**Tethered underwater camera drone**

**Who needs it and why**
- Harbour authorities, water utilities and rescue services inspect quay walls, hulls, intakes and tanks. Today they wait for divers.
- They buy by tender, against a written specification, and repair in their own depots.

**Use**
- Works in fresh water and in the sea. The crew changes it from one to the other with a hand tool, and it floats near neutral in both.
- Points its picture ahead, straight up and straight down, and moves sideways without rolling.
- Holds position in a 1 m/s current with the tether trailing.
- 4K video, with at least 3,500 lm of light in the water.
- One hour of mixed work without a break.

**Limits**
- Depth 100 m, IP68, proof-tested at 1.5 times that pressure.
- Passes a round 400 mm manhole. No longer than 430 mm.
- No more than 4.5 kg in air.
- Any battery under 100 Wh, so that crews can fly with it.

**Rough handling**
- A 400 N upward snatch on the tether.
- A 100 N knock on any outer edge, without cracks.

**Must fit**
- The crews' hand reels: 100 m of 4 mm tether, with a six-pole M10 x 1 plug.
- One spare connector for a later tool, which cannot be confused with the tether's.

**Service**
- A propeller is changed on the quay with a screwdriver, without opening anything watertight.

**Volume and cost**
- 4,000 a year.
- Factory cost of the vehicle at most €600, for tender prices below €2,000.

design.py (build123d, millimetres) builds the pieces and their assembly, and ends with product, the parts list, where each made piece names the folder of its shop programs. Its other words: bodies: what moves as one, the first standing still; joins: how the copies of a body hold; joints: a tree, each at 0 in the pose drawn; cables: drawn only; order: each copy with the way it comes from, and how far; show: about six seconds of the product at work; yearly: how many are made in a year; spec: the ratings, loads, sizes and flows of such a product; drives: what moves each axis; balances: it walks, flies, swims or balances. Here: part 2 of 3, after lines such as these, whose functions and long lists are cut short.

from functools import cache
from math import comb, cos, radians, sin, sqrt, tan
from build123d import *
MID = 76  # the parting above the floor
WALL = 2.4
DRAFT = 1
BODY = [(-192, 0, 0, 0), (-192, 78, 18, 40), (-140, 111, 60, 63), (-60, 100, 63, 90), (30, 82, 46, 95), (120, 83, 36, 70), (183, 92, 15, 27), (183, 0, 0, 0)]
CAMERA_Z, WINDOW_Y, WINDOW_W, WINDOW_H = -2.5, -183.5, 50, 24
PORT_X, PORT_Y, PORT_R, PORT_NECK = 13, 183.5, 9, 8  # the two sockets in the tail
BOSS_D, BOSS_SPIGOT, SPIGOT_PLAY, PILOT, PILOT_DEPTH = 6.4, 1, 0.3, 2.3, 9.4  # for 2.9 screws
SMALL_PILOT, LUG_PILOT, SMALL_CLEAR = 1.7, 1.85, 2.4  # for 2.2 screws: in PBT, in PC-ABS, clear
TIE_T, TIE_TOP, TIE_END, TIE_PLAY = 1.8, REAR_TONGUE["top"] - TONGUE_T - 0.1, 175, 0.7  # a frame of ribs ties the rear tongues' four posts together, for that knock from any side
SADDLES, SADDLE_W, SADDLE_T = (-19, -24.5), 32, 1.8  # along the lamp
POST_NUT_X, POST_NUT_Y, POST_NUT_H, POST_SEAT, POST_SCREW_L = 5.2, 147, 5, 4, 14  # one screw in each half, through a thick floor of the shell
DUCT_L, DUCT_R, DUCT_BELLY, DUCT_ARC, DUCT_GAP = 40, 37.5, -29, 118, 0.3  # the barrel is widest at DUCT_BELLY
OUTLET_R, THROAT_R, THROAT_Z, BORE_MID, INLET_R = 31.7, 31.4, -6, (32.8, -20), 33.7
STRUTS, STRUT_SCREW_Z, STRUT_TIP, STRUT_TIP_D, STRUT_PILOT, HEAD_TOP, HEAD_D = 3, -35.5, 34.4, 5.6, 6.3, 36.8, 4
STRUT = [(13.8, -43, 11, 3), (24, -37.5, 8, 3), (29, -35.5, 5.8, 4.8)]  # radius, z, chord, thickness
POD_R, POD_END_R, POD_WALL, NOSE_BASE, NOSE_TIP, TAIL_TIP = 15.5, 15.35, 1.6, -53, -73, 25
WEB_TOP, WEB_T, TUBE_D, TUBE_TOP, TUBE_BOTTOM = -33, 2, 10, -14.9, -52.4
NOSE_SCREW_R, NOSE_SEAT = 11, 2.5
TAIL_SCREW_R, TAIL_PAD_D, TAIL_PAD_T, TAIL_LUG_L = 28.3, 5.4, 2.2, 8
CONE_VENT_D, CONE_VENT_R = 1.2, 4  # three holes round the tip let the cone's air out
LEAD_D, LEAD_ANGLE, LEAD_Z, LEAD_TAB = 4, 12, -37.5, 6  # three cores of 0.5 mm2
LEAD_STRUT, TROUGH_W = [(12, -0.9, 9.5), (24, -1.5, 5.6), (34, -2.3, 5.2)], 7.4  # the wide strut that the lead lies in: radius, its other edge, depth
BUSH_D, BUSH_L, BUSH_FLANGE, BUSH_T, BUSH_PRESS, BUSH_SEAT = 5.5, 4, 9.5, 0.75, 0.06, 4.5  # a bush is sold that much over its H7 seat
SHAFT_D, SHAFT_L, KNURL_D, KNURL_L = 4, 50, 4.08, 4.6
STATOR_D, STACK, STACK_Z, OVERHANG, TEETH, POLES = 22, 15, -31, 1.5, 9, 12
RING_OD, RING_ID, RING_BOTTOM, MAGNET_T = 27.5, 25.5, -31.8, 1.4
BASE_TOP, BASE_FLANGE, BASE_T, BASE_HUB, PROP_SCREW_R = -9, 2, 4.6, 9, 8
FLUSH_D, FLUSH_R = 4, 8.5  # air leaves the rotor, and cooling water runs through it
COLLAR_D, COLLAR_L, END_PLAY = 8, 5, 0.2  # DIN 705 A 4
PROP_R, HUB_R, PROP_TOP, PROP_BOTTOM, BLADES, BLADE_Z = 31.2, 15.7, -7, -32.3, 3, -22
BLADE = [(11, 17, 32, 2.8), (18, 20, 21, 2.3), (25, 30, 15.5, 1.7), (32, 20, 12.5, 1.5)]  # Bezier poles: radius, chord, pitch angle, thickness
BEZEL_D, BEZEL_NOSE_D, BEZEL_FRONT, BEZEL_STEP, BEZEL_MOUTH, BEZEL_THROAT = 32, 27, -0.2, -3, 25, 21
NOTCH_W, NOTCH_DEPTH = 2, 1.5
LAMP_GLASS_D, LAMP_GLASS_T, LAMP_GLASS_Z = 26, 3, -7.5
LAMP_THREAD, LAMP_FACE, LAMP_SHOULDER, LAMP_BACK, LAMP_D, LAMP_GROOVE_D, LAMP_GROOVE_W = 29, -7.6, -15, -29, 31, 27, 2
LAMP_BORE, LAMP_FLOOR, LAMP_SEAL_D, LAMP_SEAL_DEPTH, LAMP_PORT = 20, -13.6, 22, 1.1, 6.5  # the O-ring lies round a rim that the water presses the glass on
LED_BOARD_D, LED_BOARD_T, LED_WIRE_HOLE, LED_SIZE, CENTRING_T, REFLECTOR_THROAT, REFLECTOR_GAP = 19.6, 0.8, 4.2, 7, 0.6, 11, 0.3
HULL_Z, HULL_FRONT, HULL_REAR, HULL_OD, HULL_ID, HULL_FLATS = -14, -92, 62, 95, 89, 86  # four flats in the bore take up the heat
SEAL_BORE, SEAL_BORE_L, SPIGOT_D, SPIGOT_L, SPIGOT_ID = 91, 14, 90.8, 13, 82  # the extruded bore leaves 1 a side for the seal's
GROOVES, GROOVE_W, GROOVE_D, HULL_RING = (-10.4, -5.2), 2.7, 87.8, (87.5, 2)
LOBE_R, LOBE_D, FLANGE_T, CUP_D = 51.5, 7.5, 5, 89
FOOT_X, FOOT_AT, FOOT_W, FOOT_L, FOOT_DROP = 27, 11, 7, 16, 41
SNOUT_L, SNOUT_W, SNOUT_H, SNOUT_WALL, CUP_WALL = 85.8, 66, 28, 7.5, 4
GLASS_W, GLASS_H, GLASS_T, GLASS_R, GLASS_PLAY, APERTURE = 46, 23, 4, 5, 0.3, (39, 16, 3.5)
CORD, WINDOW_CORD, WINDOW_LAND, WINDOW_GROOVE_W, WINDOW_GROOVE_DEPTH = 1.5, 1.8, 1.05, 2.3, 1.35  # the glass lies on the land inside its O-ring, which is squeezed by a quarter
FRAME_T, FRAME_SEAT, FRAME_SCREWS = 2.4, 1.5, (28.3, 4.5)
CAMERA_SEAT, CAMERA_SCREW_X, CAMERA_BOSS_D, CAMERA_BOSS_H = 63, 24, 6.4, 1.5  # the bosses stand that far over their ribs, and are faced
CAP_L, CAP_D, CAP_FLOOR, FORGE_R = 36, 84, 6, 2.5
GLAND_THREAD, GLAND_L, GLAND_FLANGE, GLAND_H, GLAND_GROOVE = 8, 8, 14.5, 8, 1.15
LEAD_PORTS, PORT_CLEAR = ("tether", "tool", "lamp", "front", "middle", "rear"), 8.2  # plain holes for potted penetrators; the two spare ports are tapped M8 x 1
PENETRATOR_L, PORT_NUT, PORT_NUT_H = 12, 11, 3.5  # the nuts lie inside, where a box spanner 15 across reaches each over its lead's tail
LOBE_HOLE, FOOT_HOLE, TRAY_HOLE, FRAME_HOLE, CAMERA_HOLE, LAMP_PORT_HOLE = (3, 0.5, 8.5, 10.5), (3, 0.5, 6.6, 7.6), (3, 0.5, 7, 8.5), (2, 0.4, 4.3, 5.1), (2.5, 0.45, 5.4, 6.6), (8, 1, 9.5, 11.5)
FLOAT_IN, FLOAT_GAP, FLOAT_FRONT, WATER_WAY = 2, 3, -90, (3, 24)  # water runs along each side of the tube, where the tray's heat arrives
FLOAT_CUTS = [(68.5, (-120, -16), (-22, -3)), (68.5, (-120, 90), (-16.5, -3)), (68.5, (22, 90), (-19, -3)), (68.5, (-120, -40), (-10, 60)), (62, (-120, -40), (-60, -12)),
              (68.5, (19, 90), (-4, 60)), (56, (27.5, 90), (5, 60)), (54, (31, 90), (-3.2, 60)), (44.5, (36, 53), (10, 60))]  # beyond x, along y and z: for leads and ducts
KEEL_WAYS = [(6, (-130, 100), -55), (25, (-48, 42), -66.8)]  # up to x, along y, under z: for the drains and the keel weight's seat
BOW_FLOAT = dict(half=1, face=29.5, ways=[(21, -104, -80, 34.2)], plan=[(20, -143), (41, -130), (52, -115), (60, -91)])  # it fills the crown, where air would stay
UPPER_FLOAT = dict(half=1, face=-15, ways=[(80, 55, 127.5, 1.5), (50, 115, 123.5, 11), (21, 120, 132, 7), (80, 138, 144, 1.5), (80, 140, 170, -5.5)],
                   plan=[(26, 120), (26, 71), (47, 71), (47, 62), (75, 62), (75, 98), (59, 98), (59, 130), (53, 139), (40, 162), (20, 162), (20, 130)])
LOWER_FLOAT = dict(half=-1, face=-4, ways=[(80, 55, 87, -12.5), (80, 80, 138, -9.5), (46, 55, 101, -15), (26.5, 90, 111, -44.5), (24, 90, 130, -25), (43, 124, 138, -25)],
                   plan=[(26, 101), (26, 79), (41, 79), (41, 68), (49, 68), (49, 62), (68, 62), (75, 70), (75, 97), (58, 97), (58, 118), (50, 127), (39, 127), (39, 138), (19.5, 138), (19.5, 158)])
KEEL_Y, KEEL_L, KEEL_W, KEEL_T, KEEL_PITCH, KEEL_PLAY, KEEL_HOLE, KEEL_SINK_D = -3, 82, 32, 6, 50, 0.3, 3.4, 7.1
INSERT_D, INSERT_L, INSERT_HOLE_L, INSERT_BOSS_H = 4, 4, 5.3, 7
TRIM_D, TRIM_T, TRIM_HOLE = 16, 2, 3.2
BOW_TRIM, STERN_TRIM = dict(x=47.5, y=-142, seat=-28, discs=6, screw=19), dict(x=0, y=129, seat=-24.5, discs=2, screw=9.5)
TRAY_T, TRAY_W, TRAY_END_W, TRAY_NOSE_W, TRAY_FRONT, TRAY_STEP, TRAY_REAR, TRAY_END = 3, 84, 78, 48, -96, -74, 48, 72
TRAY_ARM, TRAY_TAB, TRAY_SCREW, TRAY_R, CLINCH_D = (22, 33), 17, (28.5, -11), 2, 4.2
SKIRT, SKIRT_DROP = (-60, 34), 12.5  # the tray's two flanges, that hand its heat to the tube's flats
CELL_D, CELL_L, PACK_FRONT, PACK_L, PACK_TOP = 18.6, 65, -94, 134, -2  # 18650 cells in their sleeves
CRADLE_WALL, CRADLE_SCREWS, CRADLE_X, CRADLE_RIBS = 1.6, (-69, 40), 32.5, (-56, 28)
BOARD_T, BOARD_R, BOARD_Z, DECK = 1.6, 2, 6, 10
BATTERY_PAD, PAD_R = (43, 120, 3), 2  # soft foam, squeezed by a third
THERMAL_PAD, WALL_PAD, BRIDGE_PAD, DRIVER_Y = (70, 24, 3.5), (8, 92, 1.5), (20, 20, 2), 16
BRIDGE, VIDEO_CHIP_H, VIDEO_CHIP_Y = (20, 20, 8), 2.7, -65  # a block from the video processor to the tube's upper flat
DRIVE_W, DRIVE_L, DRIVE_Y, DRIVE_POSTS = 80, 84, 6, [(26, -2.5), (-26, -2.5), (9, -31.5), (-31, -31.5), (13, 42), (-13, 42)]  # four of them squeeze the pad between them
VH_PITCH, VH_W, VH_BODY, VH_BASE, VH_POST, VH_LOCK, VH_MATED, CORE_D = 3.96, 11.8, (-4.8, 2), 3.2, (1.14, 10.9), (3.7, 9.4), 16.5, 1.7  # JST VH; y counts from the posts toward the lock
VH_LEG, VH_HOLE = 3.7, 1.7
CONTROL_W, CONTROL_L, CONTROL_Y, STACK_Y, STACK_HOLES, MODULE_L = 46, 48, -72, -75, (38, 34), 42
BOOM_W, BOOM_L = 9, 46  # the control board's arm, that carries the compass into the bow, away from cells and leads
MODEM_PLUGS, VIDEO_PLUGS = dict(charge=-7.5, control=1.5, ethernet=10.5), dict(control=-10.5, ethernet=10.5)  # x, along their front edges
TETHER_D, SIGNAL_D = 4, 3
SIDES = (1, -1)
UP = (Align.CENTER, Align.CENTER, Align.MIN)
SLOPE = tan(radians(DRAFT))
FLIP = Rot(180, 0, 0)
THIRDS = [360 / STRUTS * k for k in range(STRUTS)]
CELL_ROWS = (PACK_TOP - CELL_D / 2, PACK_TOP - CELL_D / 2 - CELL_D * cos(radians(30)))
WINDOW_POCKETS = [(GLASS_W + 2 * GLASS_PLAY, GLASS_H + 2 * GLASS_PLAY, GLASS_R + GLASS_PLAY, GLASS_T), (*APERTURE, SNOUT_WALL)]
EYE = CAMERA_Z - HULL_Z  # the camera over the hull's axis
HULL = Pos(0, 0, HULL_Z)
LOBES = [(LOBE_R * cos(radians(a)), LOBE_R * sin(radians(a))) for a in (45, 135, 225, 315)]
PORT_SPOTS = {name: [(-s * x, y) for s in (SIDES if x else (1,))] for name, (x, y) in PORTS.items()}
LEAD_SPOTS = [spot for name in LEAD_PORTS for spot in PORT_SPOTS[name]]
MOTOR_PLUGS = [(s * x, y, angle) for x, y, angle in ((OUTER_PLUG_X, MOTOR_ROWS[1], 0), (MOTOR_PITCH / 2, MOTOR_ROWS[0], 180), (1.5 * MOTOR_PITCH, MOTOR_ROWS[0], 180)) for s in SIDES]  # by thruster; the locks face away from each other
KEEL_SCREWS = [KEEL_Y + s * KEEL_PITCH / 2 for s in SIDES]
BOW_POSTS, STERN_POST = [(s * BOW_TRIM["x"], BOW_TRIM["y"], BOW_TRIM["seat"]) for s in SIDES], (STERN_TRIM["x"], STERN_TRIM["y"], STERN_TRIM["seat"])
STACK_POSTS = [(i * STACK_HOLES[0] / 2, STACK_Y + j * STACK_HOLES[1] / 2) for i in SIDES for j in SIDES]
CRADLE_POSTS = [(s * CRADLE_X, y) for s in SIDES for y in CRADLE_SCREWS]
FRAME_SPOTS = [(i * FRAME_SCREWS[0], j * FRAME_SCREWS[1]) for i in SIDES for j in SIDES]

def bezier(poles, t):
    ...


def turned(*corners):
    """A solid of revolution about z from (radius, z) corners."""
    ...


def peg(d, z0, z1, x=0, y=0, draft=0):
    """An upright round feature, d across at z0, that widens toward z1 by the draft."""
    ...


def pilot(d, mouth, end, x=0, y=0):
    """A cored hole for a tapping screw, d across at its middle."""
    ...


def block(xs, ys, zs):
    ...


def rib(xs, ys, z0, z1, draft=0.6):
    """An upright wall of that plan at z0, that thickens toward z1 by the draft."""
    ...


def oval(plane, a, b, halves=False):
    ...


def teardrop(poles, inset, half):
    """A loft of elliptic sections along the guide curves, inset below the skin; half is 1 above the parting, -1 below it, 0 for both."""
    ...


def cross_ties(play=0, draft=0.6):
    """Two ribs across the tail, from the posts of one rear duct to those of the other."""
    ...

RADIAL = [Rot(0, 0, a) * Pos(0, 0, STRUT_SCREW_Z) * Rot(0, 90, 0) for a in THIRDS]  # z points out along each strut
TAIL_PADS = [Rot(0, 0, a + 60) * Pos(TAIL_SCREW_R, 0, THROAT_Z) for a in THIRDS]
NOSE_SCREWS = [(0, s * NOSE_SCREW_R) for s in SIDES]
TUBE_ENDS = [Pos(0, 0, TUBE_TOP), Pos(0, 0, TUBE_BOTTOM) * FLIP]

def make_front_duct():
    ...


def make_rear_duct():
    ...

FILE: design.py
def carrier_pockets(grow=0):
    """The cores over the nose cone's screws, the window for the stator's tab, and the trough for the lead."""
    r = LEAD_D / 2 + 0.1
    trough = Rot(0, 90, 0) * peg(2 * r, 10, STRUT_TIP + 1, -LEAD_Z) + rib((10, STRUT_TIP + 1), (-r, r), LEAD_Z, WEB_TOP + 1, DRAFT)
    window = rib((7.5, 11.3), (-LEAD_TAB / 2 - 0.2, LEAD_TAB / 2 + 0.2), LEAD_Z - r - 0.4, WEB_TOP + 1)
    return [*(peg(2.8 + 2 * grow, NOSE_BASE + 8, WEB_TOP, x, y, 0.7) for x, y in NOSE_SCREWS), Rot(0, 0, LEAD_ANGLE) * (trough + window)]


def lead_strut_plan():
    """Radius, its two edges and its depth."""
    return [(x, edge, x * tan(radians(LEAD_ANGLE)) + TROUGH_W / 2, depth) for x, edge, depth in LEAD_STRUT]


def lead_strut():
    """It turns its rounded back to the inflow, and holds the lead 3 from the propeller's hub."""
    with BuildPart() as strut:
        for x, left, right, depth in lead_strut_plan():
            with BuildSketch(Plane.YZ.offset(x)) as section:
                Polygon((left, STRUT_SCREW_Z), (left + 0.6, STRUT_SCREW_Z - depth), (right - 0.6, STRUT_SCREW_Z - depth), (right, STRUT_SCREW_Z), align=None)
                fillet(section.vertices().group_by(Axis.Y)[0], 2.4)
        loft(ruled=True)
        add(turned((POD_R - 1, 0), (POD_R - 1, NOSE_BASE), (INLET_R - 0.8, NOSE_BASE), (INLET_R - 0.4, STRUT_SCREW_Z), (INLET_R - 0.4, 0)), mode=Mode.INTERSECT)
    return strut.part


def carrier_moulding():
    waist, inner, web, cored = STRUT[0][1], POD_END_R - POD_WALL, WEB_TOP - WEB_T, BUSH_D / 2 - 0.25
    sections = [*STRUT, (STRUT_TIP, STRUT_SCREW_Z, STRUT_TIP_D + 0.05, STRUT_TIP_D)]
    strut, screw_boss = (Solid.make_loft([oval(Plane((r, 0, z), x_dir=(0, 0, 1), z_dir=(1, 0, 0)), c / 2, t / 2) for r, z, c, t in rows], ruled=True)
                         for rows in (sections, [(STRUT[1][0], STRUT_SCREW_Z, 2.2, 2), *sections[2:]]))
    with BuildPart() as carrier:
        add(turned((inner, NOSE_BASE), (POD_END_R, NOSE_BASE), (POD_R, waist), (POD_END_R, WEB_TOP), (TUBE_D / 2 - 0.02, WEB_TOP), (TUBE_D / 2 - 0.22, TUBE_TOP - 0.5), (TUBE_D / 2 - 0.5, TUBE_TOP),
                   (cored, TUBE_TOP), (cored - 0.2, WEB_TOP), (cored, TUBE_BOTTOM),
                   (TUBE_D / 2 - 0.4, TUBE_BOTTOM), (TUBE_D / 2 - 0.2, web), (inner - 0.25, web)))
        add([lead_strut(), screw_boss, *(Rot(0, 0, a) * strut for a in THIRDS[1:])])
        add([peg(5, NOSE_BASE, WEB_TOP - 1, x, y, 0.7) for x, y in NOSE_SCREWS])
        add([rib((-2.2, 2.2), (s * NOSE_SCREW_R, s * (inner + 0.5)), NOSE_BASE, WEB_TOP - 1, 0.7) for s in SIDES])
        add([pilot(SMALL_PILOT, NOSE_BASE, NOSE_BASE + 8, x, y) for x, y in NOSE_SCREWS], mode=Mode.SUBTRACT)
        add(carrier_pockets(), mode=Mode.SUBTRACT)
    return carrier.part


def make_motor_carrier():
    with BuildPart() as carrier:
        add(carrier_moulding())
        add([arm * Pos(0, 0, STRUT_TIP) * drilled(SMALL_PILOT, STRUT_PILOT) for arm in RADIAL], mode=Mode.SUBTRACT)
        add([end * drilled(BUSH_D, BUSH_SEAT) for end in TUBE_ENDS], mode=Mode.SUBTRACT)  # reamed H7
    return carrier.part


def dome(inset, base, tip, poles):
    """A pod's end; poles are shares of its radius and length."""
    length = tip - base - inset * 1.4 * (1 if tip > base else -1)
    with BuildPart() as part:
        with BuildSketch(Plane.XZ):
            with BuildLine():
                curve = Bezier([((POD_END_R - inset) * r, base + length * z) for r, z in ((1, 0), *poles, (0, 1))])
                Polyline(curve @ 1, (0, base), curve @ 0)
            make_face()
        revolve(axis=Axis.Z)
    return part.part


def nose_dome(inset):
    return dome(inset, NOSE_BASE, NOSE_TIP, [(0.98, 0.5), (0.5, 0.9)])


def tail_dome(inset):
    return dome(inset, THROAT_Z, TAIL_TIP, [(0.98, 0.45), (0.6, 0.82)])


def nose_counterbores(grow=0):
    return [peg(4.6 + 2 * grow, NOSE_BASE - NOSE_SEAT + grow, NOSE_TIP, x, y, 0.6) for x, y in NOSE_SCREWS]


def make_nose_cone():
    with BuildPart() as cone:
        add(nose_dome(0))
        add(nose_dome(POD_WALL).cut(*(peg(7, NOSE_BASE, NOSE_TIP, x, y, 0.6) for x, y in NOSE_SCREWS)), mode=Mode.SUBTRACT)
        add(nose_counterbores(), mode=Mode.SUBTRACT)
        add([peg(SMALL_CLEAR, NOSE_BASE, NOSE_TIP, x, y) for x, y in NOSE_SCREWS], mode=Mode.SUBTRACT)
    return cone.part


def make_tail_cone():
    with BuildPart() as cone:
        add(tail_dome(0))
        add([pad * rib((POD_R - 1 - TAIL_SCREW_R, -2.8), (-1.1, 1.1), 0, 4.5, -3) for pad in TAIL_PADS])
        add([pad * rib((-3.5, 0), (-1.1, 1.1), 0, TAIL_PAD_T, -3) for pad in TAIL_PADS])
        add([pad * peg(TAIL_PAD_D, 0, TAIL_PAD_T, draft=-DRAFT) for pad in TAIL_PADS])
        add(tail_dome(POD_WALL), mode=Mode.SUBTRACT)
        add([pad * peg(SMALL_CLEAR, 0, TAIL_PAD_T) for pad in TAIL_PADS], mode=Mode.SUBTRACT)
        add([Rot(0, 0, a) * peg(CONE_VENT_D, 0, TAIL_TIP, CONE_VENT_R) for a in THIRDS], mode=Mode.SUBTRACT)
    return cone.part


def blade_plane(r, angle, hand):
    return Plane((r, 0, BLADE_Z), x_dir=(0, cos(radians(angle)), hand * sin(radians(angle))), z_dir=(1, 0, 0))


def blade_stations():
    return [bezier(BLADE, k / 8) for k in range(9)]


def under_blades(hand):
    """The room below each blade, up to its outline as seen along the shaft."""
    sections = []
    for r, chord, angle, thickness in blade_stations():
        a, b, c, s = chord / 2, thickness / 2, cos(radians(angle)), hand * sin(radians(angle))
        width = sqrt((a * c) ** 2 + (b * s) ** 2)
        y = width + 1.4
        rise = y * (a * a - b * b) * s * c / width**2
        sections.append(Wire.make_polygon([(r, -y, BLADE_Z - rise), (r, y, BLADE_Z + rise), (r, y, PROP_BOTTOM - 1), (r, -y, PROP_BOTTOM - 1)]))
    return [Rot(0, 0, 360 * k / BLADES) * Solid.make_loft(sections) for k in range(BLADES)]


def propeller(hand):
    blade = Solid.make_loft([oval(blade_plane(r, a, hand), c / 2, t / 2, True) for r, c, a, t in blade_stations()]) & peg(2 * PROP_R, 0, -DUCT_L)
    with BuildPart() as prop:
        add(turned((0, PROP_BOTTOM), (HUB_R, PROP_BOTTOM), (HUB_R - 0.45, PROP_TOP - 0.5), (HUB_R - 0.9, PROP_TOP), (0, PROP_TOP)))
        add([room & peg(2 * HUB_R + 0.1, PROP_BOTTOM, PROP_TOP, draft=DRAFT) for room in under_blades(hand)])  # the hub's draft runs the other way here
        with PolarLocations(0, BLADES):
            add(blade)
        add(peg(RING_OD + 0.1, BASE_TOP, PROP_BOTTOM - 1, draft=DRAFT), mode=Mode.SUBTRACT)
        add([peg(SMALL_CLEAR, PROP_TOP, BASE_TOP, s * PROP_SCREW_R) for s in SIDES], mode=Mode.SUBTRACT)
        add([peg(FLUSH_D, PROP_TOP, BASE_TOP, 0, s * FLUSH_R) for s in SIDES], mode=Mode.SUBTRACT)
    return prop.part


def make_right_propeller():
    return propeller(1)


def make_left_propeller():
    return propeller(-1)


def rotor_base_outline():
    """From the hub round the outside to the propeller's seat."""
    r, spigot, step, bottom = RING_OD / 2, RING_ID / 2 - 0.02, BASE_TOP - BASE_FLANGE, BASE_TOP - BASE_T
    return [(BASE_HUB / 2, TUBE_TOP + BUSH_T), (BASE_HUB / 2 + 0.5, bottom), (spigot - 0.4, bottom), (spigot, bottom + 0.4), (spigot, step), (r, step), (r, BASE_TOP - 0.4), (r - 0.4, BASE_TOP)]


def make_rotor_base():
    bottom, hub = BASE_TOP - BASE_T, TUBE_TOP + BUSH_T
    with BuildPart() as base:
        add(turned((0, hub), *rotor_base_outline(), (0, BASE_TOP)))
        add([peg(SHAFT_D, BASE_TOP, hub), *(peg(2, BASE_TOP, bottom, s * PROP_SCREW_R) for s in SIDES)], mode=Mode.SUBTRACT)
        add([peg(FLUSH_D, BASE_TOP, bottom, 0, s * FLUSH_R) for s in SIDES], mode=Mode.SUBTRACT)
    return base.part


def make_stator():
    """Nine wound teeth under epoxy; the tab that the lead leaves by keys into the carrier."""
    with BuildPart() as stator:
        add(peg(13, WEB_TOP, STACK_Z + STACK + 1))
        with BuildSketch(Plane.XY.offset(STACK_Z)):
            Circle(STATOR_D / 2)
            with PolarLocations(STATOR_D / 2, TEETH, start_angle=180 / TEETH):
                Rectangle(8, 1.2, mode=Mode.SUBTRACT)
        extrude(amount=STACK)
        with PolarLocations(0, TEETH):
            with Locations((7.9, 0, STACK_Z + STACK / 2)):
                Box(3.8, 4.2, STACK + 2 * OVERHANG)
        add(Rot(0, 0, LEAD_ANGLE) * block((7.8, 11), (-LEAD_TAB / 2, LEAD_TAB / 2), (LEAD_Z - LEAD_D / 2 - 0.3, WEB_TOP + 0.9)))
        add(peg(TUBE_D, WEB_TOP, 0), mode=Mode.SUBTRACT)
    return stator.part


def make_rotor_ring():
    with BuildPart() as ring:
        add(peg(RING_OD, RING_BOTTOM, BASE_TOP - BASE_FLANGE) - peg(RING_ID, RING_BOTTOM, 0))
        with PolarLocations(RING_ID / 2 - MAGNET_T / 2 + 0.1, POLES):
            with Locations((0, 0, STACK_Z + STACK / 2)):
                Box(MAGNET_T + 0.2, 4.4, STACK + 1)
    return ring.part


def make_bush():
    bore, r, end = SHAFT_D / 2 + 0.025, (BUSH_D + BUSH_PRESS) / 2, BUSH_T - BUSH_L
    return turned((bore, end), (r - 0.3, end), (r, end + 0.5), (r, 0), (BUSH_FLANGE / 2, 0), (BUSH_FLANGE / 2, BUSH_T), (bore + 0.2, BUSH_T), (bore, BUSH_T - 0.2))


def make_shaft():
    r, knurl = SHAFT_D / 2, SHAFT_L - KNURL_L
    band = [(r, knurl), (KNURL_D / 2, knurl + 0.3), (KNURL_D / 2, SHAFT_L - 0.5)]
    return turned((0, 0), (r - 0.4, 0), (r, 0.4), *band, (r - 0.4, SHAFT_L), (0, SHAFT_L))


def make_collar():
    with BuildPart() as collar:
        Cylinder(COLLAR_D / 2, COLLAR_L)
        chamfer(collar.edges().filter_by(GeomType.CIRCLE), 0.3)
        Hole(SHAFT_D / 2)
        add(Rot(0, 90, 0) * peg(2.5, 0, COLLAR_D), mode=Mode.SUBTRACT)
    return collar.part


# ======== Lamps
def lamp_body_outline():
    """From the rim under the glass round the outside to the back."""
    r, thread, seal, corners = LAMP_D / 2, LAMP_THREAD / 2, LAMP_FACE - LAMP_SEAL_DEPTH, []
    for z in SADDLES:
        corners += [(r, z + LAMP_GROOVE_W / 2), (LAMP_GROOVE_D / 2, z + LAMP_GROOVE_W / 2), (LAMP_GROOVE_D / 2, z - LAMP_GROOVE_W / 2), (r, z - LAMP_GROOVE_W / 2)]
    return [(LAMP_SEAL_D / 2, LAMP_FACE), (LAMP_SEAL_D / 2, seal), (thread - 0.6, seal), (thread, seal - 0.6), (thread, LAMP_SHOULDER + 2), (thread - 0.8, LAMP_SHOULDER + 2), (thread - 0.8, LAMP_SHOULDER), (r, LAMP_SHOULDER),
            *corners, (r, LAMP_BACK + 0.5), (r - 0.5, LAMP_BACK)]


def drilled(d, depth):
    """A blind hole down from z = 0, with the drill's point."""
    return turned((0, 0), (d / 2, 0), (d / 2, -depth), (0, -depth - d / 2 / tan(radians(59))))


def tapped(d, pitch, depth, drill_depth):
    return peg(d, 0, -depth) + drilled(d - pitch, drill_depth)


def make_lamp_body():
    with BuildPart() as body:
        add(turned((0, LAMP_FLOOR), (LAMP_BORE / 2, LAMP_FLOOR), (LAMP_BORE / 2, LAMP_FACE), *lamp_body_outline(), (0, LAMP_BACK)))
        add(Pos(LAMP_PORT, 0, LAMP_BACK) * FLIP * tapped(*LAMP_PORT_HOLE), mode=Mode.SUBTRACT)
        add(peg(LED_WIRE_HOLE, LAMP_BACK, LAMP_FLOOR, LAMP_PORT), mode=Mode.SUBTRACT)
    return body.part


def bezel_bore():
    """From the skirt's mouth to the front."""
    thread, seat = LAMP_THREAD / 2, LAMP_GLASS_Z + LAMP_GLASS_T
    return [(thread, LAMP_SHOULDER), (thread, LAMP_GLASS_Z - 1.5), (thread + 0.2, LAMP_GLASS_Z - 1.5), (thread + 0.2, LAMP_GLASS_Z + 0.5), (LAMP_GLASS_D / 2 + 0.3, LAMP_GLASS_Z + 0.5),
            (LAMP_GLASS_D / 2 + 0.3, seat), (BEZEL_THROAT / 2, seat), (BEZEL_THROAT / 2, seat + 0.6), (BEZEL_MOUTH / 2, BEZEL_FRONT)]


def bezel_outside():
    """From the front to the skirt's mouth."""
    r = BEZEL_D / 2
    return [(BEZEL_NOSE_D / 2, BEZEL_FRONT), (BEZEL_NOSE_D / 2, BEZEL_STEP), (r - 0.8, BEZEL_STEP), (r, BEZEL_STEP - 0.8), (r, LAMP_SHOULDER)]


def make_lamp_bezel():
    with BuildPart() as bezel:
        add(turned(*bezel_bore(), *bezel_outside()))
        with PolarLocations(BEZEL_NOSE_D / 2 - 1, 4):  # for the pin spanner
            with Locations((0, 0, BEZEL_FRONT - NOTCH_DEPTH)):
                Box(5, NOTCH_W, 2, align=UP, mode=Mode.SUBTRACT)
    return bezel.part


def reflector_outline():
    low, top, r = LAMP_FLOOR + LED_BOARD_T + CENTRING_T, LAMP_FACE - REFLECTOR_GAP, LAMP_BORE / 2 - 0.05
    return [(REFLECTOR_THROAT / 2, low), (REFLECTOR_THROAT / 2 + 0.8, low), (r, top - 1.3), (r, top), (r - 0.8, top), (REFLECTOR_THROAT / 2, low + 0.6)]


def make_reflector():
    return turned(*reflector_outline())


def make_centring_ring():
    """It centres the reflector on the LED and keeps it off the board's copper."""
    with BuildPart() as ring:
        Cylinder(REFLECTOR_THROAT / 2 + 0.7, CENTRING_T, align=UP)
        Cylinder(REFLECTOR_THROAT / 2 - 0.05, 2 * CENTRING_T, align=UP)
        Box(LED_SIZE + 0.1, LED_SIZE + 0.1, 2 * CENTRING_T, align=UP, mode=Mode.SUBTRACT)
    return ring.part


def make_lamp_glass():
    with BuildPart() as glass:
        Cylinder(LAMP_GLASS_D / 2, LAMP_GLASS_T, align=UP)
    return glass.part


def make_led_board():
    with BuildPart() as board:
        with BuildSketch():
            Circle(LED_BOARD_D / 2)
            with Locations((LAMP_PORT, 0)):
                Circle(LED_WIRE_HOLE / 2, mode=Mode.SUBTRACT)
        extrude(amount=LED_BOARD_T)
    return board.part


def make_led():
    with BuildPart() as led:
        Box(LED_SIZE, LED_SIZE, 0.8, align=UP)
        with Locations((0, 0, 0.4)):
            Sphere(2.3, arc_size1=0, align=None)
    return led.part


# ======== Pressure hull
def lobed_section():
    """The extrusion's outline, and that of the closures' flanges."""
    with BuildSketch() as section:
        Circle(HULL_OD / 2)
        with Locations(*LOBES):
            Circle(LOBE_D / 2)
        with PolarLocations(LOBE_R - 3, 4, start_angle=45):
            Rectangle(6, LOBE_D)
    return section.sketch


def tube_bore():
    with BuildSketch() as section:
        Circle(HULL_ID / 2)
        Rectangle(HULL_FLATS, HULL_FLATS, mode=Mode.INTERSECT)
    return section.sketch


def tube_mouth():
    """The lead-in and the bore for the O-rings, and the ramp on to the flats, from the end face inward."""
    r = SEAL_BORE / 2
    return [(r + 0.6, 0), (r, -1.6), (r, -SEAL_BORE_L), (HULL_FLATS / 2 - 0.25, -SEAL_BORE_L - 4)]


def make_hull_tube():
    length = HULL_REAR - HULL_FRONT
    mouth = turned((0, 0), *tube_mouth(), (0, tube_mouth()[-1][1]))
    with BuildPart() as tube:
        with BuildSketch():
            add(lobed_section())
            add(tube_bore(), mode=Mode.SUBTRACT)
        extrude(amount=length)
        for end in (Pos(0, 0, length), FLIP):
            add([end * mouth, *(end * Pos(x, y) * tapped(*LOBE_HOLE) for x, y in LOBES)], mode=Mode.SUBTRACT)
    return tube.part


def spigot_outline():
    """From the tip to the flange; two grooves for the O-rings."""
    r, corners = SPIGOT_D / 2, []
    for z in GROOVES:
        corners += [(r, z), (GROOVE_D / 2, z), (GROOVE_D / 2, z + GROOVE_W), (r, z + GROOVE_W)]
    return [(r - 0.5, -SPIGOT_L), (r, 1.4 - SPIGOT_L), *corners, (r, 0)]


def closure_flange(stock):
    """The flange with its four ears and two feet, as forged, with that stock on its seat."""
    with BuildPart() as flange:
        add(peg(HULL_OD, -stock, FLANGE_T, draft=-3))
        add([peg(LOBE_D, -stock, FLANGE_T, x, y, -3) for x, y in LOBES])
        with PolarLocations(0, 4, start_angle=45):
            add(rib((LOBE_R - 6, LOBE_R), (0.2 - LOBE_D / 2, LOBE_D / 2 - 0.2), -stock, FLANGE_T, -3))
        add([rib((s * FOOT_X - FOOT_W / 2, s * FOOT_X + FOOT_W / 2), (-FOOT_DROP - 1.4, -24), -stock, FOOT_L, -1.5) for s in SIDES])
    return flange.part


def closure_cuts():
    """The feet's soles and threads, and the ears' holes."""
    soles = [block((s * FOOT_X - 4, s * FOOT_X + 4), (-FOOT_DROP, -FOOT_DROP - 2), (-1, FOOT_L + 1)) for s in SIDES]
    threads = [Pos(s * FOOT_X, -FOOT_DROP, FOOT_AT) * Rot(90, 0, 0) * tapped(*FOOT_HOLE) for s in SIDES]
    return [*soles, *threads, *(peg(3.4, 0, FLANGE_T, x, y) for x, y in LOBES)]


def stadium(w, h, y, z, round_all=False):
    """Four edges, in the same order for the round end and the flat end of the snout."""
    dx, dy = (w / 2 * cos(radians(55)), w / 2 * sin(radians(55))) if round_all else ((w - h) / 2, h / 2)
    corners = [(dx, y - dy, z), (dx, y + dy, z), (-dx, y + dy, z), (-dx, y - dy, z)]
    middles = [(w / 2, y, z), (0, y + h / 2, z), (-w / 2, y, z), (0, y - h / 2, z)]
    return Wire([Edge.make_three_point_arc(a, m, b) if round_all or m[0] else Edge.make_line(a, b) for a, m, b in zip(corners, middles, corners[1:] + corners[:1])])


def snout_room(inset=0, bosses=True, stock=0):
    """The hollow of the camera housing, less the camera's two bosses with that stock on their seats."""
    mouth, end = CUP_D - 2 * CUP_WALL - 0.6 - 2 * inset, SNOUT_L - SNOUT_WALL - inset
    room = Solid.make_loft([stadium(mouth, mouth, 0, FLANGE_T, True), stadium(SNOUT_W - 7 - 2 * inset, SNOUT_H - 6 - 2 * inset, EYE - 0.8, end)], ruled=True)
    room = room.fillet(FORGE_R, room.edges().group_by(Axis.Z)[-1]) + peg(mouth, FLANGE_T, -SPIGOT_L - 2, draft=1.5)
    posts = [peg(CAMERA_BOSS_D, CAMERA_SEAT, SNOUT_L, s * CAMERA_SCREW_X, EYE, 3) + rib((s * CAMERA_SCREW_X, s * 36), (EYE - 2, EYE + 2), CAMERA_SEAT + CAMERA_BOSS_H, SNOUT_L, 3) for s in SIDES]
    if stock:
        posts = [post + peg(CAMERA_BOSS_D, CAMERA_SEAT, CAMERA_SEAT - stock, s * CAMERA_SCREW_X, EYE, -3) for post, s in zip(posts, SIDES)]
    return room.cut(*posts) if bosses else room


def camera_housing_form(spigot, stock=0):
    with BuildPart() as housing:
        add(closure_flange(stock))
        add(spigot)
        add(Solid.make_loft([stadium(CUP_D, CUP_D, 0, FLANGE_T, True), stadium(SNOUT_W, SNOUT_H, EYE, SNOUT_L)], ruled=True))
        add(snout_room(stock=stock), mode=Mode.SUBTRACT)
    return housing.part


def round_aperture(by):
    """Width, height and corner radius of an outline that far outside the aperture."""
    return APERTURE[0] + 2 * by, APERTURE[1] + 2 * by, APERTURE[2] + by

def make_camera_housing():
    with BuildPart() as housing:
        add(camera_housing_form(turned((0, -SPIGOT_L), *spigot_outline(), (0, 0))))
        add(closure_cuts(), mode=Mode.SUBTRACT)
        for *size, radius, depth in WINDOW_POCKETS:
            with BuildSketch(Plane.XY.offset(SNOUT_L)):
                with Locations((0, EYE)):
                    RectangleRounded(*size, radius)
            extrude(amount=-depth, mode=Mode.SUBTRACT)
        with BuildSketch(Plane.XY.offset(SNOUT_L - GLASS_T)):
            with Locations((0, EYE)):
                RectangleRounded(*round_aperture(WINDOW_LAND + WINDOW_GROOVE_W))
                RectangleRounded(*round_aperture(WINDOW_LAND), mode=Mode.SUBTRACT)
        extrude(amount=-WINDOW_GROOVE_DEPTH, mode=Mode.SUBTRACT)
        add([Pos(x, EYE + y, SNOUT_L) * tapped(*FRAME_HOLE) for x, y in FRAME_SPOTS], mode=Mode.SUBTRACT)
        add([Pos(s * CAMERA_SCREW_X, EYE, CAMERA_SEAT) * FLIP * tapped(*CAMERA_HOLE) for s in SIDES], mode=Mode.SUBTRACT)
    return housing.part


def cap_room():
    seat = TRAY_END - HULL_REAR
    room = peg(SPIGOT_ID + 0.4, -SPIGOT_L - 2, CAP_L - CAP_FLOOR, draft=-3)
    bosses = [peg(6.4, seat, CAP_L, s * TRAY_SCREW[0], TRAY_SCREW[1], 3) + rib((s * TRAY_SCREW[0], s * 41), (TRAY_SCREW[1] - 2, TRAY_SCREW[1] + 2), seat, CAP_L, 3) for s in SIDES]
    return room.fillet(FORGE_R, room.edges().group_by(Axis.Z)[-1]).cut(*bosses)


def rear_cap_form(spigot, stock=0):
    with BuildPart() as cap:
        add(closure_flange(stock))
        add(spigot)
        add(turned((0, FLANGE_T), (CUP_D / 2, FLANGE_T), (CAP_D / 2, CAP_L - 1.5), (CAP_D / 2 - 1.5 - stock, CAP_L + stock), (0, CAP_L + stock)))
        add(cap_room(), mode=Mode.SUBTRACT)
    return cap.part


def make_rear_cap():
    with BuildPart() as cap:
        add(rear_cap_form(turned((0, -SPIGOT_L), *spigot_outline(), (0, 0))))
        add(closure_cuts(), mode=Mode.SUBTRACT)
        add([peg(d, CAP_L, CAP_L - CAP_FLOOR, x, y) for d, spots in ((PORT_CLEAR, LEAD_SPOTS), (GLAND_THREAD, PORT_SPOTS["spare"])) for x, y in spots], mode=Mode.SUBTRACT)
        add([Pos(s * TRAY_SCREW[0], TRAY_SCREW[1], TRAY_END - HULL_REAR) * FLIP * tapped(*TRAY_HOLE) for s in SIDES], mode=Mode.SUBTRACT)
    return cap.part


def make_window_glass():
    with BuildPart() as glass:
        with BuildSketch():
            RectangleRounded(GLASS_W, GLASS_H, GLASS_R)
        extrude(amount=-GLASS_T)
    return glass.part


def make_window_ring():
    """An O-ring 34.5 x 1.8, as it lies round the land."""
    w, h, r = round_aperture(WINDOW_LAND + WINDOW_CORD / 2)
    with BuildSketch() as path:
        RectangleRounded(w, h, r)
    with BuildPart() as ring:
        with BuildSketch(Plane.XZ):
            with Locations((w / 2, 0)):
                Circle(WINDOW_CORD / 2)
        sweep(path=path.wire())
    return ring.part


def make_window_frame():
    height = HULL_FRONT - SNOUT_L - WINDOW_Y - 0.2
    with BuildPart() as frame:
        with BuildSketch():
            SlotOverall(SNOUT_W - 0.6, SNOUT_H - 1)
        extrude(amount=FRAME_T, taper=2)
        with BuildSketch(Plane.XY.offset(FRAME_T)):
            RectangleRounded(WINDOW_W - 0.4, WINDOW_H - 0.4, 1.8)
        extrude(amount=height - FRAME_T, taper=DRAFT)
        with BuildSketch():
            RectangleRounded(APERTURE[0] + 2, APERTURE[1] + 1.4, 2)
        with BuildSketch(Plane.XY.offset(height)):
            RectangleRounded(WINDOW_W - 3, WINDOW_H - 3, 1)
        loft(ruled=True, mode=Mode.SUBTRACT)
        add([peg(2.2, 0, FRAME_T, x, y) + peg(4.2, FRAME_SEAT, height, x, y) for x, y in FRAME_SPOTS], mode=Mode.SUBTRACT)
    return frame.part


def make_camera():
    """A 1/2.3 inch sensor board with its 166 degree M12 lens; z = 0 is the face that is screwed down."""
    with BuildPart() as camera:
        with BuildSketch():
            SlotOverall(2 * CAMERA_SCREW_X + 7, 20)
            with GridLocations(2 * CAMERA_SCREW_X, 0, 2, 1):
                Circle(1.35, mode=Mode.SUBTRACT)
        extrude(amount=-BOARD_T)
        Box(18, 18, 6, align=UP)
        add(turned((0, 6), (6, 6), (6, 11), (7, 11), (7, 17), (5.5, 17), (3.5, 17.8), (0, 18.2)))
        add(block((-9, 9), (-2, 3), (-BOARD_T, -BOARD_T - 3)))
    return camera.part


def gland_body(bore, length=GLAND_L):
    """M8 x 1, with a groove under its flange for the O-ring."""
    r = GLAND_THREAD / 2
    with BuildPart() as gland:
        add(turned((0, -length), (r - 0.5, -length), (r, 0.5 - length), (r, GLAND_GROOVE), (r + 2, GLAND_GROOVE), (r + 2, 0), (GLAND_FLANGE / 2, 0), (GLAND_FLANGE / 2, 2.5), (0, 2.5)))
        with BuildSketch(Plane.XY.offset(2.5)):
            RegularPolygon(5, 6, major_radius=False)
        extrude(amount=GLAND_H - 2.5)
        if bore:
            add(peg(bore, -length, GLAND_H), mode=Mode.SUBTRACT)
    return gland.part


def make_gland():
    return gland_body(LEAD_D + 0.2)


def make_relief_valve():
    """A sprung poppet under its cap lets gas out; the water presses it shut."""
    with BuildPart() as valve:
        add(gland_body(0))
        add(peg(9.5, GLAND_H, GLAND_H + 3.5))
        with Locations((0, 0, GLAND_H + 1.5)):
            Cylinder(1, 10, rotation=(0, 90, 0), mode=Mode.SUBTRACT)
    return valve.part


def make_penetrator():
    """The lead's cores are bared and potted in it, so that no water creeps along them."""
    return gland_body(LEAD_D + 0.2, PENETRATOR_L)


def make_penetrator_nut():
    with BuildPart() as nut:
        Cylinder(PORT_NUT / 2 / cos(radians(30)) - 0.05, PORT_NUT_H, align=UP)
        chamfer(nut.edges().filter_by(GeomType.CIRCLE), 0.6)
        add(hexagon(PORT_NUT, 0, PORT_NUT_H), mode=Mode.INTERSECT)
        add(peg(GLAND_THREAD, 0, PORT_NUT_H), mode=Mode.SUBTRACT)
    return nut.part


def make_depth_sensor():
    with BuildPart() as sensor:
        add(gland_body(0))
        add(peg(3.2, GLAND_H, GLAND_H - 2), mode=Mode.SUBTRACT)
    return sensor.part


def o_ring(bore, cord):
    with BuildPart() as ring:
        Torus((bore + cord) / 2, cord / 2)
    return ring.part


def make_hull_ring():
    return o_ring(*HULL_RING)


def make_gland_ring():
    return o_ring(GLAND_THREAD, CORD)


def make_lamp_ring():
    return o_ring(LAMP_SEAL_D, CORD)


def float_hollow(grow=0):
    """What the hull tube, its two lobes, the water beside it and the keel take from a float."""
    ends = (HULL_FRONT - 40, HULL_REAR + 40)
    along = HULL * Rot(-90, 0, 0)
    x, z = LOBES[0]
    lobes = [along * peg(LOBE_D + 1.6 + 2 * grow, *ends, x, j * z) + HULL * block((0, x), ends, (j * z - LOBE_D / 2 - 0.8 - grow, j * z + LOBE_D / 2 + 0.8 + grow)) for j in SIDES]
    necks = [HULL * block((0, x + 1.5 + grow), ends, (j * (z - 6 - grow), j * z)) for j in SIDES]
    water = HULL * Rot(0, 90, 0) * rib((-WATER_WAY[1] / 2 - grow, WATER_WAY[1] / 2 + grow), ends, HULL_OD / 2 + WATER_WAY[0] + grow, HULL_OD / 4, 1.5)
    keel = [Rot(0, 90, 0) * rib((-top - grow, MID + 5), (y0 - grow, y1 + grow), x + grow, 0, 1.5) for x, (y0, y1), top in KEEL_WAYS]
    return (along * Rot(0, 0, 180) * peg(HULL_OD + 0.2 + 2 * grow, *ends)).fuse(*lobes, *necks, water, *keel)


def make_port_float():
    out = Rot(0, 90, 0)  # its z is the product's x, its x points down
    with BuildPart() as part:
        add(teardrop(tuple(BODY), FLOAT_GAP, 0))
        add(out * rib((-90, 90), (FLOAT_FRONT, HULL_REAR - 1), FLOAT_IN, 100, -1.5), mode=Mode.INTERSECT)
        add(float_hollow(), mode=Mode.SUBTRACT)
        add([out * rib((-low, -high), ys, x, 100, 1.5) for x, ys, (low, high) in FLOAT_CUTS], mode=Mode.SUBTRACT)
    return part.part


def make_starboard_float():
    with BuildPart() as part:
        add(mirror(make_port_float(), Plane.YZ, mode=Mode.PRIVATE))
    return part.part


def stern_hollow(half, grow=0):
    """What the rear cap takes from the float above (1) or below (-1) it."""
    end = HULL_REAR + CAP_L + 2.5 + grow
    return (HULL * Rot(-90, 0, 0) * peg(CUP_D + 2 + 2 * grow, HULL_REAR, end + 1)) & rib((-60, 60), (HULL_REAR - 5, end), HULL_Z, HULL_Z + half * 50, -1.5)


def float_ways(half, face, ways):
    """The ways, and under the stern the hole for the trim discs' post."""
    post = [peg(BOSS_D + 2, -MID, face + 1, *STERN_POST[:2], DRAFT)] if half < 0 else []
    return [rib((-w, w), ys, floor, face - half, 1.5) for w, *ys, floor in ways] + post


def bedded_float(half, face, ways, plan):
    """It is bedded in its shell; those in the stern are horseshoes round the rear cap."""
    outline = [*plan, *((-x, y) for x, y in plan[::-1])]
    with BuildPart() as part:
        with BuildSketch(Plane.XY.offset(face)):
            Polygon(*outline, align=None)
        extrude(amount=62, dir=(0, 0, half), taper=1.5)
        add(teardrop(tuple(BODY), WALL + 0.2, 0), mode=Mode.INTERSECT)
        add([stern_hollow(half), *float_ways(half, face, ways)], mode=Mode.SUBTRACT)
    return part.part


def make_bow_float():
    return bedded_float(**BOW_FLOAT)


def make_upper_float():
    return bedded_float(**UPPER_FLOAT)


def make_lower_float():
    """It straddles the first rib across the tail."""
    with BuildPart() as part:
        add(bedded_float(**LOWER_FLOAT))
        add(cross_ties(TIE_PLAY, 1.5)[0], mode=Mode.SUBTRACT)
    return part.part


def make_keel_weight():
    """z = 0 is its sole, which the vehicle rests on."""
    with BuildPart() as weight:
        with BuildSketch():
            SlotOverall(KEEL_L, KEEL_W, rotation=90)
        extrude(amount=KEEL_T)
        with Locations(*(Pos(0, y - KEEL_Y) * FLIP for y in KEEL_SCREWS)):
            CounterSinkHole(KEEL_HOLE / 2, KEEL_SINK_D / 2, counter_sink_angle=90)
    return weight.part


def make_trim_disc():
    with BuildPart() as disc:
        Cylinder(TRIM_D / 2, TRIM_T, align=UP)
        Hole(TRIM_HOLE / 2)
    return disc.part


# ======== Tray, battery and boards
def tray_outline(arm_end, skirt_edge):
    """The skirts lie between relief slots."""
    nose, side, root = TRAY_NOSE_W / 2, TRAY_END_W / 2, TRAY_W / 2 - 2 * TRAY_T
    front, rear = SKIRT[0] - TRAY_T, SKIRT[1] + TRAY_T
    skirt = [(root, SKIRT[0]), (skirt_edge, SKIRT[0]), (skirt_edge, SKIRT[1]), (root, SKIRT[1])] if skirt_edge > root else []
    half = [(nose, TRAY_FRONT), (nose, TRAY_STEP), (side, TRAY_STEP), (side, front), (root, front), *skirt, (root, rear), (side, rear), (side, TRAY_REAR - 3), (TRAY_ARM[1], TRAY_REAR + 3),
            (TRAY_ARM[1], arm_end), (TRAY_ARM[0], arm_end), (TRAY_ARM[0], TRAY_REAR)]
    with BuildSketch() as plan:
        Polygon(*half, *((-x, y) for x, y in half[::-1]), align=None)
        fillet([v for v in plan.vertices() if v.Y < front - 1 or rear + 1 < v.Y < arm_end - 1], TRAY_R)
    return plan.sketch


def tray_flange(plane, outside, drop, width):
    """A bend and the leg under it. The plane's x points out of the tray, and its z along the bend."""
    bend = outside - 2 * TRAY_T
    with BuildPart() as flange:
        with BuildSketch(plane):
            with BuildLine():
                outer = CenterArc((bend, -TRAY_T), 2 * TRAY_T, 0, 90)
                inner = CenterArc((bend, -TRAY_T), TRAY_T, 0, 90)
                Line(outer @ 1, inner @ 1)
                Polyline(outer @ 0, (outside, -drop), (outside - TRAY_T, -drop), inner @ 0)
            make_face()
        extrude(amount=width, dir=plane.z_dir)
    return flange.part


def make_tray():
    bend = TRAY_END - 2 * TRAY_T
    with BuildPart() as tray:
        with BuildSketch():
            add(tray_outline(bend, 0))
            with Locations(*DRIVE_POSTS, *STACK_POSTS):
                Circle(CLINCH_D / 2, mode=Mode.SUBTRACT)
            with Locations(*CRADLE_POSTS):
                Circle(3.2 / 2, mode=Mode.SUBTRACT)
        extrude(amount=TRAY_T)
        add([tray_flange(Plane.YZ.offset(x), TRAY_END, TRAY_TAB, TRAY_ARM[1] - TRAY_ARM[0]) for x in (TRAY_ARM[0], -TRAY_ARM[1])])
        add([tray_flange(Plane((0, y, 0), x_dir=(s, 0, 0), z_dir=(0, -s, 0)), TRAY_W / 2, SKIRT_DROP, SKIRT[1] - SKIRT[0]) for s, y in zip(SIDES, SKIRT[::-1])])
        add([Rot(-90, 0, 0) * peg(3.4, bend, TRAY_END, s * TRAY_SCREW[0], -TRAY_SCREW[1]) for s in SIDES], mode=Mode.SUBTRACT)
    return tray.part


def pack_outline(grow, top):
    """The section round three cells over two, rising to top with draft."""
    with BuildSketch() as section:
        with BuildLine():
            Polyline((CELL_D, CELL_ROWS[0]), (CELL_D / 2, CELL_ROWS[1]), (-CELL_D / 2, CELL_ROWS[1]), (-CELL_D, CELL_ROWS[0]), (-CELL_D - 20 * SLOPE, CELL_ROWS[0] + 20), (CELL_D + 20 * SLOPE, CELL_ROWS[0] + 20), close=True)
        make_face()
        offset(amount=CELL_D / 2 + grow)
        split(bisect_by=Plane.XZ.offset(-top))
    return section.sketch


def make_battery():
    """Nine cells between three spacers; the protection board takes the tenth place."""
    spots = [(k * CELL_D, CELL_ROWS[0]) for k in (-1, 0, 1)] + [(s * CELL_D / 2, CELL_ROWS[1]) for s in SIDES]
    with BuildPart() as pack:
        for y in (0, PACK_L / 2 - 0.5, PACK_L - 1):
            with BuildSketch(Plane.XZ.offset(-PACK_FRONT - y)):
                add(pack_outline(0, PACK_TOP))
            extrude(amount=1, dir=(0, 1, 0))
        for y, cells in ((0.5, spots[:4]), (PACK_L / 2, spots)):
            add([Rot(-90, 0, 0) * peg(CELL_D - 0.1, PACK_FRONT + y, PACK_FRONT + y + CELL_L + 1.5, x, -z) for x, z in cells])
        x, z = spots[4]
        add(block((x - 7, x + 7), (PACK_FRONT + 0.5, PACK_FRONT + PACK_L / 2), (z - 3, z + 3)))
    return pack.part


def trough(grow):
    with BuildPart() as part:
        with BuildSketch(Plane.XZ):
            add(pack_outline(grow, 0))
        extrude(amount=120, both=True)
        add(rib((-50, 50), (PACK_FRONT - 0.1 - grow, PACK_FRONT + PACK_L + 0.1 + grow), -40, 1, 0.6), mode=Mode.INTERSECT)
    return part.part


def cradle_notches():
    """For the pack's main leads, and for its charge lead."""
    return [rib(xs, (PACK_FRONT - 4, PACK_FRONT + 1), -13, 1) for xs in ((17, 27.5), (-4, 4))]


def make_cradle():
    with BuildPart() as cradle:
        add(trough(CRADLE_WALL))
        add([rib((-CRADLE_X - 3, CRADLE_X + 3), (y - 1.1, y + 1.1), 0, 0.2 - HULL_FLATS / 2, -0.55) & Rot(-90, 0, 0) * peg(HULL_ID - 0.4, y - 2, y + 2) for y in CRADLE_RIBS])  # they rest in the tube
        add([peg(BOSS_D, 0, -9, x, y, -DRAFT) + rib((x * 0.8, x), (y - 0.8, y + 0.8), 0, -9, -0.6) for x, y in CRADLE_POSTS])
        add(trough(0), mode=Mode.SUBTRACT)
        add([*cradle_notches(), *(pilot(PILOT, 0, -9, x, y) for x, y in CRADLE_POSTS)], mode=Mode.SUBTRACT)
    return cradle.part


def pad(w, l, t):
    with BuildPart() as part:
        with BuildSketch():
            RectangleRounded(w, l, PAD_R)
        extrude(amount=t)
    return part.part


def make_battery_pad():
    return pad(*BATTERY_PAD)


def make_thermal_pad():
    return pad(*THERMAL_PAD)


def make_wall_pad():
    return pad(*WALL_PAD)


def make_bridge_pad():
    return pad(*BRIDGE_PAD)


def make_heat_bridge():
    with BuildPart() as bridge:
        Box(*BRIDGE, align=UP)
    return bridge.part


def make_desiccant():
    return pad(12, 24, 5)


def control_corners():
    """Counter-clockwise, with the compass's arm at the starboard front corner."""
    x, y = CONTROL_W / 2, CONTROL_L / 2
    return [(x, y), (-x, y), (-x, -y - BOOM_L), (BOOM_W - x, -y - BOOM_L), (BOOM_W - x, -y), (x, -y)]


def box_corners(w, l):
    return [(w / 2, l / 2), (-w / 2, l / 2), (-w / 2, -l / 2), (w / 2, -l / 2)]


def board(corners, holes):
    with BuildPart() as part:
        with BuildSketch() as plan:
            Polygon(*corners, align=None)
            fillet(plan.vertices(), BOARD_R)
            with Locations(*holes):
                Circle(1.6, mode=Mode.SUBTRACT)
        extrude(amount=BOARD_T)
    return part.part


def make_drive_board():
    with BuildPart() as part:
        add(board(box_corners(DRIVE_W, DRIVE_L), [(x, y - DRIVE_Y) for x, y in DRIVE_POSTS]))
        with Locations(*((x, y - DRIVE_Y) for x, y, _ in MOTOR_PLUGS)):
            with GridLocations(VH_PITCH, 0, 3, 1):
                Hole(VH_HOLE / 2)
    return part.part


def vh_posts(top):
    return [block((k * VH_PITCH - VH_POST[0] / 2, k * VH_PITCH + VH_POST[0] / 2), (-VH_POST[0] / 2, VH_POST[0] / 2), (-VH_LEG, top)) for k in (-1, 0, 1)]


def make_motor_socket():
    """JST B3P-VH: three square posts and a locking ramp, which keys the plug."""
    y, top = VH_LOCK
    with BuildPart() as socket:
        add([block((-VH_W / 2, VH_W / 2), VH_BODY, (0, VH_BASE)), *vh_posts(VH_POST[1])])
        with BuildSketch(Plane.YZ):
            Polygon((VH_BODY[1], 0), (y - 0.6, 0), (y - 0.6, top - 2), (y, top - 2), (y - 0.8, top), (VH_BODY[1], top), align=None)
        extrude(amount=VH_W / 2 - 1.2, both=True)
    return socket.part


def make_motor_plug():
    """JST VHR-3N; its lever hooks under the socket's ramp."""
    y, top = VH_LOCK
    with BuildPart() as plug:
        add(block((-VH_W / 2, VH_W / 2), (VH_BODY[0], VH_BODY[1] - 0.1), (VH_BASE, VH_MATED)))
        with BuildSketch(Plane.YZ):
            Polygon((0, top + 1), (y + 0.1, top + 1), (y + 0.1, top - 2.05), (y - 0.5, top - 2.05), (y + 0.1, top - 4), (y + 1, top - 4), (y + 1, VH_MATED - 0.5), (y + 0.1, VH_MATED - 0.5), (y + 0.1, top + 2), (0, top + 2), align=None)
        extrude(amount=2.5, both=True)
        add(vh_posts(VH_POST[1] + 0.5), mode=Mode.SUBTRACT)
    return plug.part


def make_control_board():
    return board(control_corners(), [(x, y - CONTROL_Y) for x, y in STACK_POSTS])


def module(chips):
    with BuildPart() as part:
        add(board(box_corners(CONTROL_W, MODULE_L), [(x, y - STACK_Y) for x, y in STACK_POSTS]))
        for x, y, w, l, h in chips:
            with Locations((x, y, BOARD_T)):
                Box(w, l, h, align=UP)
    return part.part


def module_plugs(plugs):
    return [(x, 3 - MODULE_L / 2, 8, 6, 4) for x in plugs.values()]


def make_modem():
    return module([(0, 17, 14, 8, 6), *module_plugs(MODEM_PLUGS), (-19, 0, 8, 9, 6), (2, -2, 12, 12, 1.2), (15, 4, 8, 9, 6)])


def make_video_module():
    return module([(0, VIDEO_CHIP_Y - STACK_Y, *BRIDGE[:2], VIDEO_CHIP_H), *module_plugs(VIDEO_PLUGS), (0, -18, 10, 5, 2), (0, -8, 12, 7, 1.6)])


# ======== Tail sockets
def tail_socket(poles, key):
    """Gilt contacts and a keyway at that angle in a potted body; M10 x 1 outside, and a square neck that the shells clasp."""
    with BuildPart() as socket:
        add(turned((0, -12), (4, -12), (4, -WALL - 1.6), (5.6, -WALL - 1.6), (5.6, -WALL - 0.1), (3, -WALL - 0.1), (3, 0.1), (6.5, 0.1), (6.5, 1.6), (5, 1.6), (5, 6.5), (4.5, 7), (0, 7)))
        with Locations((0, 0, -WALL - 0.1)):
            Box(PORT_NECK, PORT_NECK, WALL + 0.2, align=UP)
        with Locations((0, 0, 7)):
            with PolarLocations(2.4, poles):
                Hole(0.5, 4)
            with PolarLocations(3.6, 1, start_angle=key):
                Box(1, 1.2, 8, mode=Mode.SUBTRACT)
    return socket.part


def make_socket():
    return tail_socket(6, 30)


def make_tool_socket():
    """Its poles and its key take no tether or charger."""
    return tail_socket(3, 180)


def coupling_ring(length):
    with BuildPart() as ring:
        with BuildSketch(Plane.XY.offset(1.6)):
            Circle(6.5)
            with PolarLocations(6.8, 12):
                Circle(0.8, mode=Mode.SUBTRACT)
        extrude(amount=length)
        add(peg(10, 0, 7), mode=Mode.SUBTRACT)
    return ring.part


def make_port_cap():
    return coupling_ring(7.5)


def make_tether_plug():
    with BuildPart() as plug:
        add(coupling_ring(6.4))
        add(peg(9, 8, 13))
        add(Pos(0, 0, 12.5) * Rot(0, 90, 0) * turned((0, -5), (4, -5), (4.8, -4), (4.8, 6), (3.4, 16), (0, 16)))
    return plug.part


def make_sleeve(length):
    with BuildPart() as sleeve:
        with BuildSketch():
            SlotOverall(2 * TETHER_D + 3.6, TETHER_D + 4)
            SlotOverall(2 * TETHER_D + 0.4, TETHER_D + 0.2, mode=Mode.SUBTRACT)
        extrude(amount=length / 2, both=True)
    return sleeve.part


# ======== Fasteners
def pan_screw(d, length, head, height, point):
    with BuildPart() as screw:
        add(turned((0, -length), (point[0] / 2, -length), (d / 2, point[1] - length), (d / 2, 0), (head / 2, 0), (head / 2, height / 2), (head / 3, height), (0, height)))
        with Locations((0, 0, height / 2)):
            Box(head / 2, head / 8, height, align=UP, mode=Mode.SUBTRACT)
            Box(head / 8, head / 2, height, align=UP, mode=Mode.SUBTRACT)
    return screw.part


def tapping_screw(d, length):
    return pan_screw(d, length, *{2.2: (4.2, 1.8), 2.9: (5.5, 2.4)}[d], (d / 5, 0.8 * d))


def make_strut_screw():
    """Countersunk, 2.2 x 8; z = 0 is the top of its head."""
    with BuildPart() as screw:
        add(turned((0, -8), (0.7, -8), (1.1, -7.4), (1.1, 1.1 - HEAD_D / 2), (HEAD_D / 2, 0), (0, 0)))
        Box(2, 0.5, 1.6, mode=Mode.SUBTRACT)
        Box(0.5, 2, 1.6, mode=Mode.SUBTRACT)
    return screw.part


def machine_screw(d, length):
    """ISO 7045."""
    return pan_screw(d, length, *{2: (4, 1.6), 2.5: (5, 2.1), 3: (5.6, 2.4), 4: (8, 3.1)}[d], (0.76 * d, 0.12 * d))


def hexagon(across, z0, z1):
    with BuildPart() as part:
        with BuildSketch(Plane.XY.offset(z0)):
            RegularPolygon(across / 2, 6, major_radius=False)
        extrude(amount=z1 - z0)
    return part.part


def make_closure_screw():
    """ISO 4762 M3 x 12."""
    return turned((0, -12), (1.15, -12), (1.5, -11.6), (1.5, 0), (2.75, 0), (2.75, 2.7), (2.5, 3), (0, 3)) - hexagon(2.5, 1.4, 3)


def make_keel_screw():
    """ISO 10642 M3 x 10; z = 0 is the top of its head."""
    return turned((0, -10), (1.15, -10), (1.5, -9.6), (1.5, -1.86), (3.36, 0), (0, 0)) - hexagon(2, -1.1, 0)


def make_insert():
    return peg(INSERT_D, 0, -INSERT_L) - peg(3, 0, -INSERT_L)


def make_set_screw():
    """ISO 4026 M2.5 x 3."""
    return turned((0, -3), (0.95, -3), (1.25, -2.7), (1.25, 0), (0, 0)) - hexagon(1.3, -1.2, 0)


def make_wing_nut():
    """ISO 10511 M4, with a nylon insert."""
    return hexagon(7, 0, 3.2) + turned((0, 3.2), (3.3, 3.2), (2.8, POST_NUT_H), (0, POST_NUT_H)) - peg(4, 0, POST_NUT_H)


def make_clinch_standoff():
    return peg(CLINCH_D, 0, BOARD_Z) - peg(3, 0, BOARD_Z)


def make_standoff():
    """M3 x 10 + 6, 5.5 across flats."""
    with BuildPart() as standoff:
        Cylinder(3.245, DECK, align=UP)
        chamfer(standoff.edges().filter_by(GeomType.CIRCLE), 0.44)
        add(Rot(0, 0, 30) * hexagon(5.5, 0, DECK), mode=Mode.INTERSECT)
        add(peg(3, DECK, DECK - 6), mode=Mode.SUBTRACT)
        add(turned((0, 0), (1.175, 0), (1.175, -0.75), (1.5, -0.75), (1.5, -5.7), (1.2, -6), (0, -6)))
    return standoff.part


if __name__ == "__main__":
    front_duct, rear_duct, carrier, nose_cone, tail_cone = make_front_duct(), make_rear_duct(), make_motor_carrier(), make_nose_cone(), make_tail_cone()
    right_propeller, left_propeller, rotor_base, stator, rotor_ring = make_right_propeller(), make_left_propeller(), make_rotor_base(), make_stator(), make_rotor_ring()
    bush, shaft, collar, set_screw = make_bush(), make_shaft(), make_collar(), make_set_screw()
    lamp_body, bezel, reflector, lamp_glass, led_board, led, lamp_ring = make_lamp_body(), make_lamp_bezel(), make_reflector(), make_lamp_glass(), make_led_board(), make_led(), make_lamp_ring()
    gland, gland_ring, hull_ring, clinch_standoff, standoff = make_gland(), make_gland_ring(), make_hull_ring(), make_clinch_standoff(), make_standoff()
    strut_screw, short_screw, cone_screw, shell_screw, closure_screw = make_strut_screw(), tapping_screw(2.2, 6.5), tapping_screw(2.2, 9.5), tapping_screw(2.9, 9.5), make_closure_screw()
    duct_screw, centring_ring, wall_pad, penetrator, penetrator_nut = tapping_screw(2.9, 13), make_centring_ring(), make_wall_pad(), make_penetrator(), make_penetrator_nut()
    motor_socket, motor_plug, insert, keel_screw = make_motor_socket(), make_motor_plug(), make_insert(), make_keel_screw()
    trim_disc, bow_trim_screw = make_trim_disc(), tapping_screw(2.9, BOW_TRIM["screw"])
    wing_nut, wing_screw = make_wing_nut(), machine_screw(4, POST_SCREW_L)
    propeller_screw, frame_screw, camera_screw, board_screw, hull_screw = machine_screw(2, 6), machine_screw(2, 5), machine_screw(2.5, 6), machine_screw(3, 6), machine_screw(3, 8)
